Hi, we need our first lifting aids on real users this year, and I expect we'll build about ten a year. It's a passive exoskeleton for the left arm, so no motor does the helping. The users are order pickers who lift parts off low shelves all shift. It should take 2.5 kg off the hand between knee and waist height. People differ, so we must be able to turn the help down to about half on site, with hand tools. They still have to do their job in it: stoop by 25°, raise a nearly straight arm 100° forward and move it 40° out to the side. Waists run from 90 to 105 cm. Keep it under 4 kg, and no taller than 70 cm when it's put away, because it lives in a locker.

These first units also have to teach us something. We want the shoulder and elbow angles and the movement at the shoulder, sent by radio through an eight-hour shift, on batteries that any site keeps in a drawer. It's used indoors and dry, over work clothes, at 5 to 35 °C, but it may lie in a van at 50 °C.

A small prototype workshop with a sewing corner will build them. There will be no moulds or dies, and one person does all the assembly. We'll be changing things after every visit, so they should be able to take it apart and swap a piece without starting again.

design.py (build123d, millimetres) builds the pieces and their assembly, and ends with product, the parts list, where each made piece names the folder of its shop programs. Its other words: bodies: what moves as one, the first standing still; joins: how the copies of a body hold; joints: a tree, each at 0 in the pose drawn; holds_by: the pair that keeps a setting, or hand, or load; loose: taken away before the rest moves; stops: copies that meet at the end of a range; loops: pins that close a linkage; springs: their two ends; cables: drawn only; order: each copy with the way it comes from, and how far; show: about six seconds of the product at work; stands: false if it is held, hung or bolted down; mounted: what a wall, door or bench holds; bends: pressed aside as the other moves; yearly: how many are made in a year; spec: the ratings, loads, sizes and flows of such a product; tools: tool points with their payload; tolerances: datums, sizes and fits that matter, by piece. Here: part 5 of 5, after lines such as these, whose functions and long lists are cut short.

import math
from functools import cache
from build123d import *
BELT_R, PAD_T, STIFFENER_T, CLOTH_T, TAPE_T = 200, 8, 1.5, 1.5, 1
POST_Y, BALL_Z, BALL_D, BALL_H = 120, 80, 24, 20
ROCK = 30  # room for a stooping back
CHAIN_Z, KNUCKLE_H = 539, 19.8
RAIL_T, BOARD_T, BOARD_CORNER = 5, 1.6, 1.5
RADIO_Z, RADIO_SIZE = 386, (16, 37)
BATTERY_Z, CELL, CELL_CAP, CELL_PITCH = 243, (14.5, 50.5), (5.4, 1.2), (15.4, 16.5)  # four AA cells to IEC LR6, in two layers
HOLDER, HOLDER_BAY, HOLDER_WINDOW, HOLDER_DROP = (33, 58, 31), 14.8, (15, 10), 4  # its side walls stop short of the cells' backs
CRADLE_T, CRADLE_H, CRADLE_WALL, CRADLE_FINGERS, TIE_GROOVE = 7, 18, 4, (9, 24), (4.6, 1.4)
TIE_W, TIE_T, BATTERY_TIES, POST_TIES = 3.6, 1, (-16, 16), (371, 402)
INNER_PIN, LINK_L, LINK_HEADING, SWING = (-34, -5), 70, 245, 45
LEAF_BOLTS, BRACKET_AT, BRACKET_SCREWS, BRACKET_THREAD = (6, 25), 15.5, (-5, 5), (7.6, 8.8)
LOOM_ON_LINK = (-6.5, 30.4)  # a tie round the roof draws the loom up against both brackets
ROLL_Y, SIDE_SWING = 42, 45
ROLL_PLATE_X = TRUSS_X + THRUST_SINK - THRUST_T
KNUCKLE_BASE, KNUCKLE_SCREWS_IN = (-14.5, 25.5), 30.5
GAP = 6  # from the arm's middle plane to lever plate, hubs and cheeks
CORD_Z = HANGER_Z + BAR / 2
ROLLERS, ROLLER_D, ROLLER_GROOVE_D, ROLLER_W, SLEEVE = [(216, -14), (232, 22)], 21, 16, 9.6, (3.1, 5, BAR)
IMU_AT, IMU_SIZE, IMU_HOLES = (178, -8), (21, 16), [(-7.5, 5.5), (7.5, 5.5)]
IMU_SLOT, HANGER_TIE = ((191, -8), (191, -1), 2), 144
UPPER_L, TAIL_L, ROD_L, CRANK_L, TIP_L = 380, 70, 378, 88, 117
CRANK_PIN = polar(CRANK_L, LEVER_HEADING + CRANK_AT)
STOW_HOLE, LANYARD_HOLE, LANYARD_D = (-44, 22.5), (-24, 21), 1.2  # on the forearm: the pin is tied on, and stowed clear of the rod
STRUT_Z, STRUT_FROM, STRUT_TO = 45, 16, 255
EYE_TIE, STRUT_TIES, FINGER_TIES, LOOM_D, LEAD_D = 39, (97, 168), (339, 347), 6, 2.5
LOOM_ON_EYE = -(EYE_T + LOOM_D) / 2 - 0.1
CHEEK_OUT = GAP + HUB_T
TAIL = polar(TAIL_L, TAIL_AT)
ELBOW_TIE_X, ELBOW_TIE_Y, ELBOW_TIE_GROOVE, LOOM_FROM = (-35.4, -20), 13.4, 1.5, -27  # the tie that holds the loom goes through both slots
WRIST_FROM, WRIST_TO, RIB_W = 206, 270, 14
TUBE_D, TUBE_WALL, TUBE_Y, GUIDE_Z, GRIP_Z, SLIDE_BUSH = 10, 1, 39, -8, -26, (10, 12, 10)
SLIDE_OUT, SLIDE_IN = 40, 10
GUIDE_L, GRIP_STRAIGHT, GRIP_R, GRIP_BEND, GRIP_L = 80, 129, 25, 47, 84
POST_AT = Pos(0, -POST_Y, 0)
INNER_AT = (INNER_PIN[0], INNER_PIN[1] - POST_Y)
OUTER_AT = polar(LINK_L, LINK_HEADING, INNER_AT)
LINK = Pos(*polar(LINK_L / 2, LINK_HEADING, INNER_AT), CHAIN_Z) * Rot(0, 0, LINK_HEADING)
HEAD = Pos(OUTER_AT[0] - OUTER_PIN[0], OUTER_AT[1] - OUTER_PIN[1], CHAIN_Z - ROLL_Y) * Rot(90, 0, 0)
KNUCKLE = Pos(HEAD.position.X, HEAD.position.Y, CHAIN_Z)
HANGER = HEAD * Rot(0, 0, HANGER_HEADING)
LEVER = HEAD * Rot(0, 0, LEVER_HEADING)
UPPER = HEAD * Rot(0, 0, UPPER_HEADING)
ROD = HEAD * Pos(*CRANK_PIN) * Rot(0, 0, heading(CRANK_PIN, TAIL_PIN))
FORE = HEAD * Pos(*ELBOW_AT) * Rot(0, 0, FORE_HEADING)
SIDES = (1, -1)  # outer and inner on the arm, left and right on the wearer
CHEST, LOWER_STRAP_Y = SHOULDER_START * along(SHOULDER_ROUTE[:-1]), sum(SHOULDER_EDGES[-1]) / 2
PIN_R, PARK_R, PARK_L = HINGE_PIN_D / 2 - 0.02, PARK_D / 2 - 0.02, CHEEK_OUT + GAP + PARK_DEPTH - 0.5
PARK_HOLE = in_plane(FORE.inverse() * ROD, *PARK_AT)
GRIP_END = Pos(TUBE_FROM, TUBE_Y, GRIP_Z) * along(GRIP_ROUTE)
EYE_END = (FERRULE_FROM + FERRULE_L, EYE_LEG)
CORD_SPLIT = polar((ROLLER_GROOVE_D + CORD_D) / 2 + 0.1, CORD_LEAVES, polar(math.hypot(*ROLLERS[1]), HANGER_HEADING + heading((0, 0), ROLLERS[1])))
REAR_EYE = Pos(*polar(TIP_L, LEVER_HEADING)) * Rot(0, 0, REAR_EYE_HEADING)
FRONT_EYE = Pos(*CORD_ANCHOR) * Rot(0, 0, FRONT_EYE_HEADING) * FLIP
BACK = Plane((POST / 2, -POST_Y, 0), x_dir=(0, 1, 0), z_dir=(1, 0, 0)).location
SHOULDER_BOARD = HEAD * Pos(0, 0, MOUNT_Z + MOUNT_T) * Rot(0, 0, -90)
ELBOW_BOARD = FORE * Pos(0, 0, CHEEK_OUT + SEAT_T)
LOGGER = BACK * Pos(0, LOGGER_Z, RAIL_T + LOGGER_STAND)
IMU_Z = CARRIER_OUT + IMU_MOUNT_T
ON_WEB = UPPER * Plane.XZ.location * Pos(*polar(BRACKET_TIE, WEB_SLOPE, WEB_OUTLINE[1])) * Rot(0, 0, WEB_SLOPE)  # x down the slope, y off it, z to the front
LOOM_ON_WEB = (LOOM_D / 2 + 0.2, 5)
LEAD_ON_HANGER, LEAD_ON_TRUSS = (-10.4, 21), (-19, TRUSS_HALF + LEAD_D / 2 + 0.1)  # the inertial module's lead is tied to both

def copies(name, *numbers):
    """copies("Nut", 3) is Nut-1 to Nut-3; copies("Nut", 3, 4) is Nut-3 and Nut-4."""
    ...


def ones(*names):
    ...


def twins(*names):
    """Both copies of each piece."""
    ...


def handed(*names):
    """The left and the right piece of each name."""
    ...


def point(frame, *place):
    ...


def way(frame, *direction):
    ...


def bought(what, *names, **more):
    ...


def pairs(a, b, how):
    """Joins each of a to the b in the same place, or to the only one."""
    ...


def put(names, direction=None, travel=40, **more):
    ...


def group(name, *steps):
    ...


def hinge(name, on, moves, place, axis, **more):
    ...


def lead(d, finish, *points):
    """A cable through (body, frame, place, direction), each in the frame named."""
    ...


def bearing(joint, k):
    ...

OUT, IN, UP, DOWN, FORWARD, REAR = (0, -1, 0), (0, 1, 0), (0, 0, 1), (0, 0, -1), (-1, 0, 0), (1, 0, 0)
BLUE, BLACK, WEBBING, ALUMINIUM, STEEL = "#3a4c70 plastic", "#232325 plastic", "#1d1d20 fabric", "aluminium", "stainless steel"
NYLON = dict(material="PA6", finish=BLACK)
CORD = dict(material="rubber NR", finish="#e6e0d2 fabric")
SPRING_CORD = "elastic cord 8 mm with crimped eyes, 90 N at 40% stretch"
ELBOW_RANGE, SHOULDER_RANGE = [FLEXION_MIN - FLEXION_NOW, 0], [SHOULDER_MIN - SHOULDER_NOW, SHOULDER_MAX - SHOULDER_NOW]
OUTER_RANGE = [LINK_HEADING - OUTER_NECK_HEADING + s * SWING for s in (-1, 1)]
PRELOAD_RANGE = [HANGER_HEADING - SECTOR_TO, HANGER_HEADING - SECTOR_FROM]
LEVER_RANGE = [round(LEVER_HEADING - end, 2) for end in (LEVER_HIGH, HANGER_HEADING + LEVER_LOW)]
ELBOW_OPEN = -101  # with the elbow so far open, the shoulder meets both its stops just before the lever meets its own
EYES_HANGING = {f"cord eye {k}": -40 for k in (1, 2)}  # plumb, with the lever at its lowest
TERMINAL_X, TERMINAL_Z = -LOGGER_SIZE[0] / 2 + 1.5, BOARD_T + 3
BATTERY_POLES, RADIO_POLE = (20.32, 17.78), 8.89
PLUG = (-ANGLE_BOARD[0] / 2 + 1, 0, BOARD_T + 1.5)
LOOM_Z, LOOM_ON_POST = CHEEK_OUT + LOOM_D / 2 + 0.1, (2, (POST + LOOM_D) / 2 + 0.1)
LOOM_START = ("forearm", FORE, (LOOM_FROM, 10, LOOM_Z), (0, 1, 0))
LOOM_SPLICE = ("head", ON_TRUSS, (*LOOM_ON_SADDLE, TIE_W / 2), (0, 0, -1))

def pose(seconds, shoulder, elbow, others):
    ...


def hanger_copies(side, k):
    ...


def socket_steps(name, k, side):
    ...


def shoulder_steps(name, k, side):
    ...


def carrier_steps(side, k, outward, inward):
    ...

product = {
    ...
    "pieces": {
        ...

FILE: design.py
        **bought("cloth binding tape 25 mm, cut length", *handed("binding", "shoulder binding"), "Back binding", "Neck binding", "Hem binding", material="fabric", finish=WEBBING),
        **bought("cable tie 3.6 mm", "Post tie", "Roof tie", "Saddle tie", "Truss tie", "Eye tie", "Loom tie", "Bracket tie", "Finger tie", "Elbow tie", "Hand tie", flexible=True, **NYLON),
        **bought("cable tie 3.6 mm, natural", "Hanger tie", flexible=True, material="PA6", finish="#dcdcd8 plastic"),
        **bought("screw-on saddle for cable ties, M3", "Loom saddle", **NYLON),
        **bought("releasable cable tie 3.6 mm", "Battery tie", flexible=True, **NYLON),
        # Each cord is one length with two crimped eyes, drawn in parts so that it can follow the lever
        **bought(SPRING_CORD, "Cord eye", "Cord bight", "Cord strand", **CORD),
        **bought(SPRING_CORD, "Cord ferrule", material="aluminium 3003-H14", finish=ALUMINIUM),
        **bought("elastic cord 8 mm, cut length", "Hand cord", **CORD),
        **bought("crimp stop for 8 mm elastic cord, 10 x 8", "Cord stop", material="aluminium 3003-H14", finish=ALUMINIUM),
        **bought("GY-521 inertial module 5 V 4 mA", "IMU module", material="FR4", finish="#27409a plastic", grams=2),
        **bought("HC-05 radio module 5 V 40 mA", "Radio module", material="FR4", finish="#2d5a78 plastic", grams=4),
        **bought("holder for 4 AA cells in series, two by two, with leads", "Battery holder", material="ABS", finish=BLACK, grams=14),
        **bought("battery AA LR6 1.5 V 2500 mAh", "Battery", finish="#3f7fd6 paint", grams=23),
    },
    "bodies": {
        "belt": ones("Left stiffener"),
        "frame": [*ones("Post", "Stay", "Post anchor", "Post anchor screw", "Stay foot", "Stay screw", "Stay sleeve", "Stay head", "Post head", "Stop dowel", "Post rear plate", "Post side plate", "Post head washer",
                        "Post head bolt", "Head pad", "Head wrap", "Board rail", "Battery rail", "Logger board", "Radio module", "Battery holder"),
                  *ones("Yoke", "Yoke lining", "Yoke panel", "Yoke cross", "Neck binding", "Hem binding", "Hanging loop", "Pull loop", "Chest buckle",
                        *handed("shoulder pad", "shoulder cover", "shoulder binding", "shoulder band", "yoke strap", "cross loop", "lower strap")),
                  *twins("Shoulder facing", "Yoke tab", "Yoke adjuster", "Cross adjuster", "Cross strap", "Brace", "Pad loop", "Strap adjuster", "Chest strap", "Lifter strap", "Lifter tail", "Lifter adjuster"),
                  *twins("Ball", "Ball sleeve", "Ball washer", "Ball screw", "Ball nut", "Yoke screw", "Stay head screw", "Post head screw", "Post tie", "Battery tie", "Hinge bush"),
                  *[c for name in ("Yoke spacer", "Yoke washer", "Post plate screw", "Rail screw", "Logger insert", "Logger screw", "Battery") for c in copies(name, 4)], *copies("Slot nut", 11)],
        "link": [*ones("Link plate", "Stop plate", "Leaf splice", "Roof", "Roof tie"), *twins("Hinge leaf", "Link dowel", "Roof bracket", "Roof screw", "Roof nut", "Hinge pin", "Hinge clip"),
                 *[c for name in ("Leaf dowel", "Link screw", "Leaf bolt", "Bracket screw") for c in copies(name, 4)]],
        "knuckle": [*ones("Outer knuckle", "Roll plate", "Cable arch", "Roll bush"), "Stop dowel-2", "Thrust washer-1", "Thrust washer-4", *copies("Knuckle screw", 2), *copies("Hinge bush", 3, 4)],
        "head": [*ones("Truss", "Bumper", "Roll screw", "Roll cap washer", "Roll washer", "Roll nut", "Roll stop", "Outer side plate", "Inner side plate", "Head tie", "Shoulder mount",
                       "Leg insert", "Leg screw", "Angle board", "Truss tie", "Loom saddle", "Saddle screw", "Saddle tie"),
                 *[c for name in ("Thrust cage", "Lever buffer", "Upper lug screw", "Lower lug screw", "Lug insert", "Tie screw", "Mount insert", "Shoulder board screw",
                                  "Thimble sleeve", "Thimble", "Cord screw", "Cord washer", "Cord nut", "Cord eye", "Cord ferrule", "Cord bight", "Cord strand") for c in copies(name, 2)],
                 *copies("Thrust washer", 2, 3)],
        "hangers": [*ones("Axle", "Axle washer", "Axle screw", "Strut spacer", "Mount washer", "Mount screw", "Low buffer", "Hanger tie", "IMU mount", "Carrier insert", "IMU mount screw", "IMU module"),
                    *hanger_copies("Outer", 1), *hanger_copies("Inner", 2), *[c for name in ("Axle sleeve", "IMU insert", "IMU screw") for c in copies(name, 2)], *copies("Shoulder inner ring", 3), *copies("Axle spacer", 2), "Bar sleeve-1"],
        **{f"roller {k}": [f"Roller-{k}"] for k in range(1, 5)},
        "lever": [*ones("Lever plate", "Outer hub", "Inner hub", "Tip pad", "Tip spacer", "Pad sleeve", "Spacer sleeve", "Tip bolt", "Tip nut", "Crank screw", "Crank nut", "Crank clip"),
                  *[c for name in ("Hub bolt", "Hub nut", "Shoulder outer ring", "Tip washer") for c in copies(name, 2)], *copies("Thimble sleeve", 3, 4)],
        **{f"cord eye {k}": [f"{name}-{k + 2}" for name in ("Thimble", "Cord eye", "Cord ferrule")] for k in (1, 2)},
        "rod": [*ones("Rod", "Long strip", "Edge strip"), *copies("Rod bush", 4)],
        "upper arm": [*ones("Main bar", "Fold buffer", "Strut", "Strut eye", "Eye bolt", "Eye nut", "Strut bracket", "Magnet arm", "Magnet finger", "Eye tie", "Bracket tie", "Elbow screw", "Elbow washer", "Elbow nut"),
                      *[c for name in ("Sleeve bolt", "Sleeve nut", "Web insert", "Web screw", "Arm washer", "Arm screw", "Finger insert", "Finger screw", "Magnet", "Loom tie", "Finger tie", "Elbow inner ring") for c in copies(name, 2)],
                      *copies("Edge strip", 2, 3), "Shoulder outer ring-3", "Bar bush-1", *copies("Elbow spacer", 4), *copies("Dowel", 6)],
        "forearm": [*ones("Forearm bar", "Outer cheek", "Inner cheek", "Tail screw", "Tail washer", "Tail nut", "Elbow seat", "Elbow tie", "Wrist frame", "Slide block", "Drag bush"), "Angle board-2",
                    *[c for name in ("Elbow outer ring", "Park ring", "Cheek bolt", "Cheek nut", "Cheek insert", "Elbow board screw", "Wrist bolt", "Wrist nut", "Slide bush") for c in copies(name, 2)],
                    *copies("Block insert", 3), *copies("Block screw", 3)],
        "park pin": ones("Park pin"),
        "hand": [*ones("Grip", "Stop collar", "Guide tube", "End cap", "Hand cord", "Hook tip", "Hand tie"), *copies("Cord stop", 2)],
    },
    "joins": [
        # Each adjuster is sewn into a loop at one strap's end; the strap that is pulled through it holds by friction
        *[join for k, side in enumerate(("Left", "Right"), 1) for join in (
            [f"{side} hip pad-1", f"{side} stiffener-1", "glue"], [f"{side} belt cover-1", f"{side} stiffener-1", "sew"], *pairs(ones(f"{side} hip pad", f"{side} belt cover"), f"{side} binding-1", "sew"),
            *pairs([f"Belt patch-{k}", f"{side} flap-1", f"Waist strap-{k}"], f"{side} belt cover-1", "sew"), *pairs(ones(f"{side} rear backing", f"{side} front backing"), f"Waist strap-{k}", "sew"),
            *pairs(ones(f"{side} rear tape", f"{side} front tape"), ones(f"{side} rear backing", f"{side} front backing"), "sew"), [f"Waist adjuster-{k}", f"Waist strap-{k}", "sew"],
            [f"{side} shoulder cover-1", f"{side} shoulder pad-1", "glue"], *pairs([*ones(f"{side} shoulder binding", f"{side} shoulder band", "Yoke cross"), f"Shoulder facing-{k}"], f"{side} shoulder cover-1", "sew"),
            *pairs([f"Pad loop-{k}", f"Chest strap-{k}"], f"Shoulder facing-{k}", "sew"), [f"Lifter strap-{k}", f"{side} shoulder band-1", "sew"], [f"Cross strap-{k}", f"{side} shoulder binding-1", "sew"],
            *pairs([f"Lifter tail-{k}", f"Yoke tab-{k}", f"Brace-{k}"], "Yoke cross-1", "sew"), [f"Brace-{k}", f"{side} lower strap-1", "sew"], [f"{side} cross loop-1", f"{side} yoke strap-1", "sew"],
            *pairs([f"{name} adjuster-{k}" for name in ("Strap", "Lifter", "Yoke", "Cross")], [f"Pad loop-{k}", f"Lifter tail-{k}", f"Yoke tab-{k}", f"{side} cross loop-1"], "sew"))],
        *pairs(ones("Back loop", "Back adjuster", "Back strap"), ones("Left belt cover", "Back loop", "Right belt cover"), "sew"),
        ["Back cover-1", "Back pad-1", "glue"], *pairs(ones("Back binding", "Back facing"), "Back cover-1", "sew"), *pairs(ones("Back flap", "Back strap"), "Back facing-1", "sew"),
        ["Yoke lining-1", "Yoke-1", "glue"], *pairs(ones("Yoke", "Yoke cross", "Neck binding", "Hem binding"), "Yoke panel-1", "sew"), ["Hanging loop-1", "Hem binding-1", "sew"], ["Pull loop-1", "Shoulder facing-1", "sew"],
        *pairs(ones("Stay foot", "Stay head"), "Stay sleeve-1", "glue"), ["Head pad-1", "Post side plate-1", "glue"], ["Head wrap-1", "Head pad-1", "sew"], ["Head wrap-1", "Post head-1", "glue"],
        *pairs(copies("Socket insert", 4), ["Socket front-1"] * 2 + ["Socket front-2"] * 2, "press"), *pairs(copies("Belt insert", 4), ["Socket back-1"] * 2 + ["Socket back-2"] * 2, "press"),
        *pairs(copies("Logger insert", 4), "Board rail-1", "press"),
        *pairs([*copies("Lug insert", 2), "Leg insert-1"], ones("Outer side plate", "Inner side plate", "Outer side plate"), "press"), *pairs(copies("Mount insert", 2), "Shoulder mount-1", "press"),
        *pairs(copies("Guard insert", 4), ["Guard-1"] * 2 + ["Inner guard-1"] * 2, "press"), ["Carrier insert-1", "Outer carrier-1", "press"], *pairs(copies("IMU insert", 2), "IMU mount-1", "press"),
        *pairs(copies("Web insert", 2) + copies("Finger insert", 2), "Strut bracket-1", "press"), *pairs(copies("Cheek insert", 2), "Outer cheek-1", "press"), *pairs(copies("Block insert", 3), "Slide block-1", "press"),
        *pairs(copies("Hinge bush", 4), ["Post head-1"] * 2 + ["Outer knuckle-1"] * 2, "press"), ["Roll bush-1", "Roll plate-1", "press"],
        *pairs(copies("Rod bush", 4), "Rod-1", "press"), *pairs(["Drag bush-1", *copies("Slide bush", 2)], "Slide block-1", "glue"),
        *pairs(copies("Stop dowel", 2), ones("Post head", "Outer knuckle"), "press"), *pairs(twins("Link dowel"), twins("Hinge leaf"), "press"), ["Roll stop-1", "Truss-1", "press"],
        *pairs(copies("Leaf dowel", 4), ["Hinge leaf-1"] * 2 + ["Hinge leaf-2"] * 2, "press"),
        *pairs(copies("Dowel", 4), ["Main bar-1"] * 2 + ["Strut-1"] * 2, "press"),
        *pairs([*copies("Shoulder outer ring", 3), "Bar bush-1"], ones("Lever plate", "Inner hub", "Strut eye", "Main bar"), "press"), *pairs(copies("Elbow outer ring", 2), ones("Outer cheek", "Inner cheek"), "press"),
        *pairs(copies("Hinge clip", 2), copies("Hinge pin", 2), "snap"), ["Crank clip-1", "Crank screw-1", "snap"],
        *pairs(["Long strip-1", *copies("Edge strip", 3)], ["Rod-1"] * 2 + ["Main bar-1"] * 2, "glue"), *pairs(copies("Magnet", 2), ones("Magnet arm", "Magnet finger"), "glue"),
        *pairs(["Bumper-1", *copies("Lever buffer", 2)], "Truss-1", "glue"), ["Low buffer-1", "Inner slider-1", "glue"],
        *pairs([*copies("Ball", 2), *ones("Tip pad", "Tip spacer")], [*copies("Ball sleeve", 2), *ones("Pad sleeve", "Spacer sleeve")], "glue"),
        ["Fold buffer-1", "Main bar-1", "glue"], *pairs(copies("Park ring", 2), "Inner cheek-1", "glue"), ["Stop collar-1", "Grip-1", "glue"],
        *pairs(ones("Grip", "Guide tube"), "End cap-1", "glue"), ["Hook tip-1", "Hand cord-1", "glue"], *pairs(copies("Cord stop", 2), "Hand cord-1", "crimp"),
        *pairs(copies("Post tie", 2), "Radio module-1", "tie"), *pairs(copies("Post tie", 2), "Post-1", "tie"), ["Elbow tie-1", "Outer cheek-1", "tie"], *pairs(twins("Battery tie"), "Battery holder-1", "tie"), *pairs(twins("Battery tie"), "Battery rail-1", "tie"),
        *pairs(ones("Roof tie", "Truss tie", "Saddle tie", "Hanger tie", "Bracket tie"), ones("Roof", "Truss", "Loom saddle", "Hanger", "Strut bracket"), "tie"),
        *pairs([*copies("Loom tie", 2), "Eye tie-1"], "Strut-1", "tie"), *pairs(copies("Finger tie", 2), "Magnet finger-1", "tie"), *pairs(ones("Hand cord", "Grip"), "Hand tie-1", "tie"), *pairs(copies("Cord eye", 4), copies("Thimble", 4), "tie"),
    ],
    "joints": [
        hinge("post foot", "belt", "frame", (0, -POST_Y, BALL_Z), IN, range=[-ROCK, ROCK], holds_by=ones("Ball", "Socket front")),
        # The chain's two hinges are free, so that the head can follow the shoulder; like the arm's joints, they are led by the hand on the grip
        hinge("inner hinge", "frame", "link", (*INNER_AT, CHAIN_Z), UP, range=[-SWING, SWING], holds_by="hand"),
        hinge("outer hinge", "link", "knuckle", (*OUTER_AT, CHAIN_Z), UP, range=OUTER_RANGE, after={"inner hinge": -19, "shoulder": 12, "elbow": -10}, holds_by="hand"),
        hinge("side swing", "knuckle", "head", point(KNUCKLE, ROLL_PLATE_X, 0, 0), FORWARD, range=[0, SIDE_SWING], holds_by="hand"),
        hinge("shoulder", "head", "upper arm", point(HEAD, 0, 0, 0), IN, range=SHOULDER_RANGE, after={"post foot": 0, "elbow": ELBOW_OPEN, **EYES_HANGING}, holds_by="hand"),
        hinge("elbow", "upper arm", "forearm", point(FORE, 0, 0, 0), IN, range=ELBOW_RANGE, after={"post foot": 0, "shoulder": 0}, holds_by="hand"),
        hinge("cord lever", "head", "lever", point(HEAD, 0, 0, 0), IN, range=LEVER_RANGE, after={"elbow": ELBOW_OPEN, **EYES_HANGING}),
        *[hinge(f"cord eye {k}", "lever", f"cord eye {k}", point(LEVER, TIP_L, 0, s * CORD_Z), IN) for k, s in enumerate(SIDES, 1)],
        hinge("tail", "forearm", "rod", point(FORE, *TAIL, 0), IN),
        hinge("preload", "head", "hangers", point(HEAD, 0, 0, 0), IN, range=PRELOAD_RANGE, holds_by=ones("Sector washer", "Outer side plate")),
        {"name": "hand slide", "type": "slide", "on": "forearm", "moves": "hand", "at": point(FORE, WRIST_FROM, TUBE_Y, GRIP_Z), "axis": way(FORE, 1, 0, 0), "range": [-SLIDE_IN, SLIDE_OUT], "holds_by": ones("Drag bush", "Guide tube")},
        {"name": "parking", "type": "slide", "on": "forearm", "moves": "park pin", "at": point(FORE, *PARK_HOLE, -GAP), "axis": IN, "range": [0, PARK_L], "loose": True, "holds_by": ones("Park ring", "Park pin")},
        *[hinge(f"roller {k}", "hangers", f"roller {k}", point(HANGER, *p, s * CORD_Z), IN) for k, (s, p) in enumerate([(s, p) for s in SIDES for p in ROLLERS], 1)],
    ],
    "loops": [{"between": ["rod", "lever"], "at": point(HEAD, *CRANK_PIN, 0), "axis": IN}],
    "stops": [{"joint": joint, "at": value, "between": between} for joint, value, between in (
        *[("post foot", end, ones("Post", "Socket front")) for end in (-ROCK, ROCK)],
        *[("inner hinge", end, ones("Stop plate", "Stop dowel")) for end in (-SWING, SWING)],
        *[("outer hinge", end, ["Stop dowel-2", "Stop plate-1"]) for end in OUTER_RANGE],
        *[("side swing", end, ones("Roll stop", "Roll plate")) for end in (0, SIDE_SWING)],
        *[("shoulder", end, ones("Main bar", "Bumper")) for end in SHOULDER_RANGE],
        *[("preload", end, ones("Sector screw", "Outer side plate")) for end in PRELOAD_RANGE],
        ("cord lever", LEVER_RANGE[0], ones("Lever plate", "Lever buffer")), ("cord lever", LEVER_RANGE[1], ones("Tip spacer", "Low buffer")),
        ("elbow", ELBOW_RANGE[0], ones("Forearm bar", "Main bar")), ("elbow", ELBOW_RANGE[1], ones("Rod", "Fold buffer")),
        ("hand slide", -SLIDE_IN, ones("Stop collar", "Slide block")), ("hand slide", SLIDE_OUT, ones("End cap", "Slide block")))],
    # The whole cord stretches, from the side plate round both rollers; it is drawn as two lengths that meet at the rear roller
    "springs": [spring for k, s in enumerate(SIDES, 1) for spring in (
        {"copy": f"Cord bight-{k}", "from": ["head", point(HEAD * Pos(0, 0, s * CORD_Z) * FRONT_EYE, *EYE_END, 0)], "to": ["hangers", point(HEAD, *CORD_SPLIT, s * CORD_Z)]},
        {"copy": f"Cord strand-{k}", "from": ["hangers", point(HEAD, *CORD_SPLIT, s * CORD_Z)], "to": [f"cord eye {k}", point(HEAD * REAR_EYE, *EYE_END, s * CORD_Z)]})],
    "bends": [[f"Cord bight-{k}", f"Roller-{2 * k - 1}"] for k in (1, 2)],  # the front rollers push the slack cords aside as the hangers are set
    # Supply: four AA cells, 6 V, feed the logger board (switch, 0.2 A resettable fuse, diode), whose low-dropout regulator gives the 5 V rail, 90 mA in all.
    # 5 V: elbow board (7 mA, to A0) by the loom; shoulder board (7 mA, to A1) and inertial module (4 mA, I2C) by leads spliced into it;
    # radio module (40 mA, serial) by its own lead. There are no motors, brakes or stop button.
    "cables": [
        lead(3, "black rubber", ("forearm", ELBOW_BOARD, PLUG, (-1, 0, 0)), LOOM_START),

        # The loom is tied to the forearm, the upper arm, the head, the link and the post. Its arch over the head is the slack for the shoulder's back swing
        lead(LOOM_D, "#18181a fabric", LOOM_START, ("forearm", FORE, (LOOM_FROM, 18, LOOM_Z), (0, 1, 0)), ("forearm", FORE, (-13, 30, 25), (1, 0, 0.5)),
             ("upper arm", UPPER, (351, -6.2, 32), (-1, 0, 0)), ("upper arm", UPPER, (334, -6.2, 32), (-1, 0, 0)), ("upper arm", UPPER, (306, -6, 33), (-1, 0, 0.2)),
             ("upper arm", ON_WEB, (0, *LOOM_ON_WEB), (-1, 0, 0)), ("upper arm", UPPER, (252, -6, 58), (-1, 0, 0.25)), ("upper arm", UPPER, (192, -3, 56.5), (-1, 0.1, 0)),
             ("upper arm", UPPER, (STRUT_TIES[1], 0, STRUT_Z + 8.1), (-1, 0, 0)), ("upper arm", UPPER, (128, -8, STRUT_Z + 7), (-1, -0.1, -0.1)), ("upper arm", UPPER, (STRUT_TIES[0], -8.1, STRUT_Z), (-1, 0, 0)),
             ("upper arm", UPPER, (EYE_TIE, LOOM_ON_EYE, STRUT_Z), (-1, -0.1, 0)),
             ("head", HEAD, (-20.5, -4, 34.5), (0, 1, -0.1)), ("head", HEAD, (-14, 21, 39), (0.6, 1, 0.5)), ("head", HEAD, (2, 39, 48), (0.4, 1, 0)), ("head", HEAD, (1, 60, 39), (-0.5, 0.6, -1)),
             LOOM_SPLICE, ("knuckle", KNUCKLE, (-21, KNUCKLE_SCREWS_IN - 6, 22), (0, 1, 0)),
             ("link", LINK, (BRACKET_AT + 4, *LOOM_ON_LINK), (-1, 0, 0)), ("link", LINK, (-BRACKET_AT - 4, *LOOM_ON_LINK), (-1, 0, 0)),
             ("frame", POST_AT, (-16, 13, CHAIN_Z + 24), (1, 0.3, -0.4)), ("frame", POST_AT, (LOOM_ON_POST[0], LOOM_ON_POST[1] + CLOTH_T, CHAIN_Z - 10), (0, 0, -1)),
             ("frame", POST_AT, (*LOOM_ON_POST, POST_TIES[1] + 40), (0, 0, -1)), ("frame", POST_AT, (*LOOM_ON_POST, POST_TIES[0] - 3), (0, 0, -1)),
             ("frame", LOGGER, (28, 28, -4), (0.1, -1, 0.3)), ("frame", LOGGER, (-TERMINAL_X, 0, TERMINAL_Z), (-1, 0, 0))),
        # Both sensors' leads join the loom under the saddle's tie, so no pull on the loom reaches them
        lead(LEAD_D, "black rubber", ("head", SHOULDER_BOARD, PLUG, (-1, 0, 0)), ("head", HEAD, (1, 28, 62), (0.1, 1, -0.3)), ("head", HEAD, (4, 52, 51), (0, 1, -0.7)),
             ("head", HEAD, (-3, 66, 33), (-0.6, 0.2, -1)), LOOM_SPLICE),
        # The inertial module's lead runs up the hanger and the truss's flank, inside the strut's sweep
        lead(LEAD_D, "black rubber", ("hangers", HANGER, (IMU_AT[0] - 9, IMU_AT[1] - 6.5, IMU_Z + BOARD_T + 1.3), (-1, 0, 0)), ("hangers", HANGER, (158, -17.5, 30.5), (-1, 0.1, -1.1)),
             ("hangers", HANGER, (HANGER_TIE + TIE_W, *LEAD_ON_HANGER), (-1, 0.1, -0.1)), ("hangers", HANGER, (98, -10.5, 18), (-1, 0, 0)), ("hangers", HANGER, (82, -9, 17), (-1, -0.1, 0)),
             ("head", HEAD, (-24, -63, 17.5), (-1, 0.5, 0.3)), ("head", HEAD, (-27, -52, 26), (0.3, 1, 0.3)), ("head", HEAD, (-20.5, -32, LEAD_ON_TRUSS[1]), (0, 1, 0)),
             ("head", HEAD, (LEAD_ON_TRUSS[0], 44, LEAD_ON_TRUSS[1]), (0, 1, 0)), LOOM_SPLICE),
        # The park pin's lanyard
        lead(LANYARD_D, "#18181a fabric", ("forearm", FORE, (*LANYARD_HOLE, -GAP - 4), (0, 0, -1)), ("forearm", FORE, (-37, 18, -34), (-1, -0.6, 0)), ("park pin", FORE, (PARK_HOLE[0], PARK_HOLE[1] + 3.6, -CHEEK_OUT - 4.7), (0, -1, 0))),
        lead(1.6, "red plastic", ("frame", BACK, (-8, BATTERY_Z + HOLDER[1] / 2, CRADLE_T + 8), (0, 1, 0)), ("frame", LOGGER, (-34, -8, 6), (0, 1, 0)), ("frame", LOGGER, (TERMINAL_X, BATTERY_POLES[0], TERMINAL_Z), (1, 0, 0))),
        lead(1.6, "black plastic", ("frame", BACK, (-4, BATTERY_Z + HOLDER[1] / 2, CRADLE_T + 8), (0, 1, 0)), ("frame", LOGGER, (-30, -10, 9), (0, 1, 0)), ("frame", LOGGER, (TERMINAL_X, BATTERY_POLES[1], TERMINAL_Z), (1, 0, 0))),
        lead(3, "white plastic", ("frame", BACK, (0, RADIO_Z - RADIO_SIZE[1] / 2, RAIL_T + 2), (0, -1, 0)), ("frame", LOGGER, (-17, 38, 1), (-1, -0.2, 0)), ("frame", LOGGER, (-33, 22, 0), (0, -1, 0)), ("frame", LOGGER, (TERMINAL_X, RADIO_POLE, TERMINAL_Z), (1, 0, 0))),
    ],
    "order": [
        # Post and stay
        *[group(f"ball {k}", put(f"Ball-{k}"), put(f"Ball sleeve-{k}", UP, 20), put(f"Ball washer-{k}", DOWN, 15), put(f"Ball screw-{k}", DOWN), put(f"Ball nut-{k}", UP)) for k in (1, 2)],
        group("post head", put("Post head-1"), put(ones("Hinge bush", "Stop dowel"), UP, 20), put("Hinge bush-2", DOWN, 15)),
        group("board rail", put("Board rail-1"), put(copies("Logger insert", 4), REAR, 10)),
        put("Post-1"), put(copies("Slot nut", 11), UP, 400), put("@ball 1", DOWN), put("Post anchor-1", FORWARD), put("Post anchor screw-1", OUT),
        put("Post rear plate-1", REAR), put("Post side plate-1", OUT), put(copies("Post plate screw", 2), REAR), put(copies("Post plate screw", 3, 4), OUT),
        put("@post head", UP), put(copies("Post head screw", 2), OUT), put("Post head washer-1", REAR), put("Post head bolt-1", REAR),
        put("@board rail", REAR), put("Battery rail-1", REAR), put(copies("Rail screw", 4), REAR),
        put("Head pad-1", OUT, 15), put("Head wrap-1", UP),
        group("yoke", put("Yoke-1"), put("Yoke lining-1", FORWARD), put("Yoke panel-1", REAR), put(ones("Neck binding", "Hem binding"), in_place="wound"), put("Yoke cross-1", REAR),
              put(twins("Yoke tab"), REAR), *[put(f"Yoke adjuster-{k}", along=f"Yoke tab-{k}") for k in (1, 2)], put("Hanging loop-1", DOWN)),
        put("@yoke", FORWARD), put(copies("Yoke spacer", 4), FORWARD), put(copies("Yoke washer", 2), FORWARD), put(copies("Yoke screw", 2), FORWARD),
        group("stay", put("Stay-1"), put("Stay foot-1", DOWN, 150), put("Stay screw-1", REAR), put("@ball 2", DOWN), put("Stay sleeve-1", UP, 320), put("Stay head-1", UP, 90)),
        put("@stay", REAR), put(copies("Yoke washer", 3, 4), FORWARD), put(twins("Stay head screw"), FORWARD),
        # Belt and harness
        *socket_steps("Left", 1, 1), *socket_steps("Right", 2, -1),
        put("Back loop-1", REAR), put("Back adjuster-1", along="Back loop-1"), put(["Back strap-1", *copies("Front strap", 2)], in_place="threaded"), put("Waist buckle-1", along="Front strap-1"),
        group("lumbar pad", put("Back pad-1"), put("Back cover-1", REAR), put("Back binding-1", in_place="wound"), put("Back facing-1", REAR)), put("@lumbar pad", UP, 140), put("Back flap-1", REAR),
        *shoulder_steps("Left", 1, 1), *shoulder_steps("Right", 2, -1),
        put("Pull loop-1", way(CHEST, 0, -1, 0), 5), put(twins("Chest strap"), FORWARD), put("Chest buckle-1", along="Chest strap-1"),
        # Hinge chain
        group("roof", put("Roof-1"), put(copies("Roof bracket", 2), DOWN), put(copies("Roof screw", 2), UP), put(copies("Roof nut", 2), DOWN, 15)),
        *[group(f"leaf {k}", put(f"Hinge leaf-{k}"), put([f"Link dowel-{k}", f"Leaf dowel-{2 * k - 1}"], UP), put(f"Leaf dowel-{2 * k}", DOWN)) for k in (1, 2)],
        group("link", put("Link plate-1"), put("@leaf 1", UP), put("@leaf 2", UP), put("Stop plate-1", UP), put(copies("Link screw", 2), UP), put(copies("Link screw", 3, 4), DOWN),
              put("Leaf splice-1", way(LINK, 0, -1, 0)), put(copies("Leaf bolt", 4), way(LINK, 0, 1, 0))),
        put("@link", way(LINK, 1, 0, 0)), put("Hinge pin-1", DOWN), put("Hinge clip-1", way(LINK, 0, -1, 0), 15),
        group("knuckle", put("Outer knuckle-1"), put(["Hinge bush-3", "Stop dowel-2"], UP, 20), put("Hinge bush-4", DOWN, 15)),
        put("@knuckle", way(LINK, 1, 0, 0)), put("Hinge pin-2", DOWN), put("Hinge clip-2", way(LINK, 0, -1, 0), 15), put("@roof", way(LINK, 0, 1, 0)), put(copies("Bracket screw", 4), way(LINK, 0, 1, 0)),
        group("roll plate", put("Roll plate-1"), put("Roll bush-1", FORWARD, 15)),
        put("@roll plate", FORWARD), put("Cable arch-1", FORWARD), put(copies("Knuckle screw", 2), FORWARD),
        # The arm, built up on its axle from the inside outward
        *carrier_steps("Outer", 1, OUT, IN), *carrier_steps("Inner", 2, IN, OUT),
        group("inner hub", put("Inner hub-1"), put(bearing("Shoulder", 2), OUT), put(copies("Hub bolt", 2), IN)),
        group("main bar", put("Main bar-1"), put("Bar bush-1", OUT), put(copies("Dowel", 2), OUT, 15), put(["Edge strip-2", "Fold buffer-1"], way(UPPER, 0, 1, 0)), put("Edge strip-3", way(UPPER, 0, -1, 0))),
        group("rod", put("Rod-1"), put(["Rod bush-1", "Rod bush-3"], OUT), put(["Rod bush-2", "Rod bush-4"], IN), put("Long strip-1", way(ROD, 0, 1, 0)), put("Edge strip-1", way(ROD, 0, -1, 0))),
        group("lever and rod", put("Lever plate-1"), put(bearing("Shoulder", 1), IN), put("Crank screw-1", IN), put("Crank nut-1", OUT), put("@rod", IN), put("Crank clip-1", way(LEVER, -1, 0, 0), 15),
              put("Pad sleeve-1", OUT), put("Spacer sleeve-1", IN), put("Tip pad-1", OUT), put("Tip spacer-1", IN),
              put("Thimble sleeve-3", OUT), put("Thimble sleeve-4", IN), put("Thimble-3", OUT), put("Thimble-4", IN), put("Tip washer-1", OUT), put("Tip washer-2", IN), put("Tip bolt-1", IN, 70), put("Tip nut-1", OUT)),
        group("bracket", put("Strut bracket-1"), put(copies("Web insert", 2), IN, 10), put(copies("Finger insert", 2) + copies("Dowel", 5, 6), OUT, 15)),
        group("strut", put("Strut eye-1"), put(bearing("Shoulder", 3), IN), put("Strut-1", way(UPPER, 1, 0, 0)), put("Eye bolt-1", way(UPPER, 0, -1, 0)), put("Eye nut-1", way(UPPER, 0, 1, 0)),
              put("@bracket", way(UPPER, 1, 0, 0), 90), put(copies("Sleeve bolt", 2), way(UPPER, 0, -1, 0)), put(copies("Sleeve nut", 2), way(UPPER, 0, 1, 0)), put(copies("Dowel", 3, 4), OUT, 15)),
        group("truss", put("Truss-1"), put("Bumper-1", DOWN, 90), put(copies("Lever buffer", 2), REAR, 15), put("Loom saddle-1", UP, 15), put("Saddle screw-1", UP, 15)),
        group("mount", put("Shoulder mount-1"), put(copies("Mount insert", 2), OUT, 10)),
        group("IMU mount", put("IMU mount-1"), put(copies("IMU insert", 2), OUT, 10)),
        group("grip", put("Grip-1"), put("Stop collar-1", way(FORE, -1, 0, 0), 140)),
        group("hand", put("Slide block-1"), put(copies("Block insert", 3), way(FORE, 0, 1, 0), 10), put("Wrist frame-1", OUT, 50), put(copies("Block screw", 3), way(FORE, 0, 1, 0), 15),
              put(ones("Slide bush", "Drag bush"), way(FORE, -1, 0, 0), 15), put("Slide bush-2", way(FORE, 1, 0, 0), 15), put("@grip", way(FORE, 1, 0, 0), 130), put("Guide tube-1", way(FORE, -1, 0, 0)),
              put("End cap-1", way(FORE, -1, 0, 0)), put("Hand cord-1", in_place="threaded"), put("Hook tip-1", along="Hand cord-1"), put(copies("Cord stop", 2), way(FORE, -1, 0, 0), 15), put("Hand tie-1", in_place="tied"),
              put("Forearm bar-1", way(FORE, -1, 0, 0), 80), put(copies("Wrist bolt", 2), way(FORE, 0, -1, 0)), put(copies("Wrist nut", 2), way(FORE, 0, 1, 0), 10)),
        group("inner cheek", put("Inner cheek-1"), put(bearing("Elbow", 2), OUT), put(copies("Park ring", 2), OUT, 10)),
        group("outer cheek", put("Outer cheek-1"), put(bearing("Elbow", 1), IN), put(copies("Cheek insert", 2), OUT, 10), put("Elbow tie-1", in_place="tied")),
        group("magnet arm", put("Magnet arm-1"), put("Magnet-1", IN, 10)),
        group("finger", put("Magnet finger-1"), put("Magnet-2", IN, 10)),
        group("arm", put("Axle-1"), put("Axle washer-1", IN), put("Axle screw-1", IN), put("Axle sleeve-2", OUT, 100), put("@side plate 2", OUT, 100), put("@hanger 2", OUT, 100), put("Hanger screw-2", way(HANGER, -1, 0, 0), 10), put("Sector washer-2", IN), put("Sector screw-2", IN),
              put("Head tie-1", OUT), put("Tie screw-2", IN), put("Axle spacer-2", OUT, 80), put("@inner hub", OUT, 80), put("Bar sleeve-1", OUT, 80), put("@main bar", OUT, 80),
              put("@lever and rod", OUT, 90), put("Outer hub-1", OUT, 80), put(copies("Hub nut", 2), OUT), put("Axle spacer-1", OUT, 80), put("@hanger 1", OUT, 80), put("Hanger screw-1", way(HANGER, -1, 0, 0), 10), put("@side plate 1", OUT, 80),
              put("Tie screw-1", OUT), put("Sector washer-1", OUT), put("Sector screw-1", OUT), put("@IMU mount", OUT), put("IMU mount screw-1", OUT), put("IMU module-1", OUT), put(copies("IMU screw", 2), OUT),
              put("@truss", FORWARD, 60), put(copies("Upper lug screw", 2), REAR), put(copies("Lower lug screw", 2), FORWARD),
              put("Strut spacer-1", OUT), put("@strut", OUT, 60), put(copies("Web screw", 2), IN), put("Axle sleeve-1", OUT), put("Mount washer-1", OUT), put("Mount screw-1", OUT), put("@mount", OUT), put("Leg screw-1", OUT),
              put("Elbow spacer-3", IN), put("@inner cheek", IN), put("@hand", OUT, 70), put("Elbow spacer-1", OUT), put("@outer cheek", OUT), put(copies("Cheek bolt", 2), OUT), put(copies("Cheek nut", 2), IN),
              put("Elbow spacer-2", OUT), put("Elbow screw-1", OUT), put("Elbow spacer-4", IN), put("Elbow washer-1", IN), put("Elbow nut-1", IN), put("Tail screw-1", OUT), put("Tail washer-1", IN), put("Tail nut-1", IN), put("Park pin-1", IN),
              *[put([f"Cord bight-{k}", f"Cord strand-{k}", *(f"Cord {part}-{n}" for part in ("eye", "ferrule") for n in (k, k + 2))], in_place="threaded") for k in (1, 2)],
              put("Elbow seat-1", OUT), put(copies("Angle board", 2), OUT), put(copies("Elbow board screw", 2) + copies("Shoulder board screw", 2), OUT),
              put("@magnet arm", OUT), put(copies("Arm washer", 2), OUT), put(copies("Arm screw", 2), OUT), put("@finger", OUT), put(copies("Finger screw", 2), OUT),
              put([*copies("Loom tie", 2), *copies("Finger tie", 2), *ones("Bracket tie", "Eye tie", "Saddle tie", "Truss tie", "Hanger tie")], in_place="tied"),
              put("Thrust washer-2", FORWARD, 15), put("Thrust cage-1", FORWARD, 15), put("Thrust washer-1", FORWARD, 15)),
        put("@arm", OUT, 120), *[put(name, FORWARD) for name in ("Thrust washer-4", "Thrust cage-2", "Thrust washer-3", "Roll cap washer-1")],
        put("Roll screw-1", FORWARD), put("Roll washer-1", REAR), put("Roll nut-1", REAR), put("Roll stop-1", FORWARD),
        # Electronics
        put("Logger board-1", REAR), put(copies("Logger screw", 4), REAR), put("Radio module-1", REAR), put([*copies("Post tie", 2), "Roof tie-1"], in_place="tied"),
        group("battery", put("Battery holder-1"), put(copies("Battery", 2), REAR), put(copies("Battery", 3, 4), FORWARD)), put("@battery", REAR), put(twins("Battery tie"), in_place="tied"),
    ],
    "show": [
        {"move": {"parking": PARK_L}, "seconds": 0.3},
        pose(0.7, -10, -70, {"side swing": 8, "hand slide": 15}),
        pose(0.9, 10, -130, {"post foot": -20, "hand slide": 30}),
        pose(1.1, -20, -66, {"hand slide": 10}),
        pose(0.9, -5, -80, {"inner hinge": 22, "outer hinge": 22, "side swing": 20}),
        pose(1.1, 15, -110, {"inner hinge": -25, "outer hinge": -5, "side swing": 10}),
        pose(0.9, 75, -115, {"side swing": 28}),
        pose(1, 0, 0, {"inner hinge": 0, "outer hinge": 0, "side swing": 0, "hand slide": 0}),
        {"move": {"parking": 0}, "seconds": 0.3},
    ],
    "tools": [{"on": "Grip-1", "at": point(FORE * GRIP_END, -GRIP_L / 2, 0, 0), "payload_kg": 2.5}],
    # The plates' dowel holes are drilled and reamed through the leaves' seats, with the link screwed together
    "tolerances": {"together": [["Hinge leaf", "Stop plate"], ["Hinge leaf", "Link plate"]]},
    "stands": False,
    "mounted": ones("Left hip pad", "Right hip pad", "Left stiffener", "Right stiffener"),
    "spec": {"grams": 3100, "volts": 6, "watts": 0.55, "loads": [{"on": "Grip-1", "newtons": 25, "way": list(DOWN)}]},
}
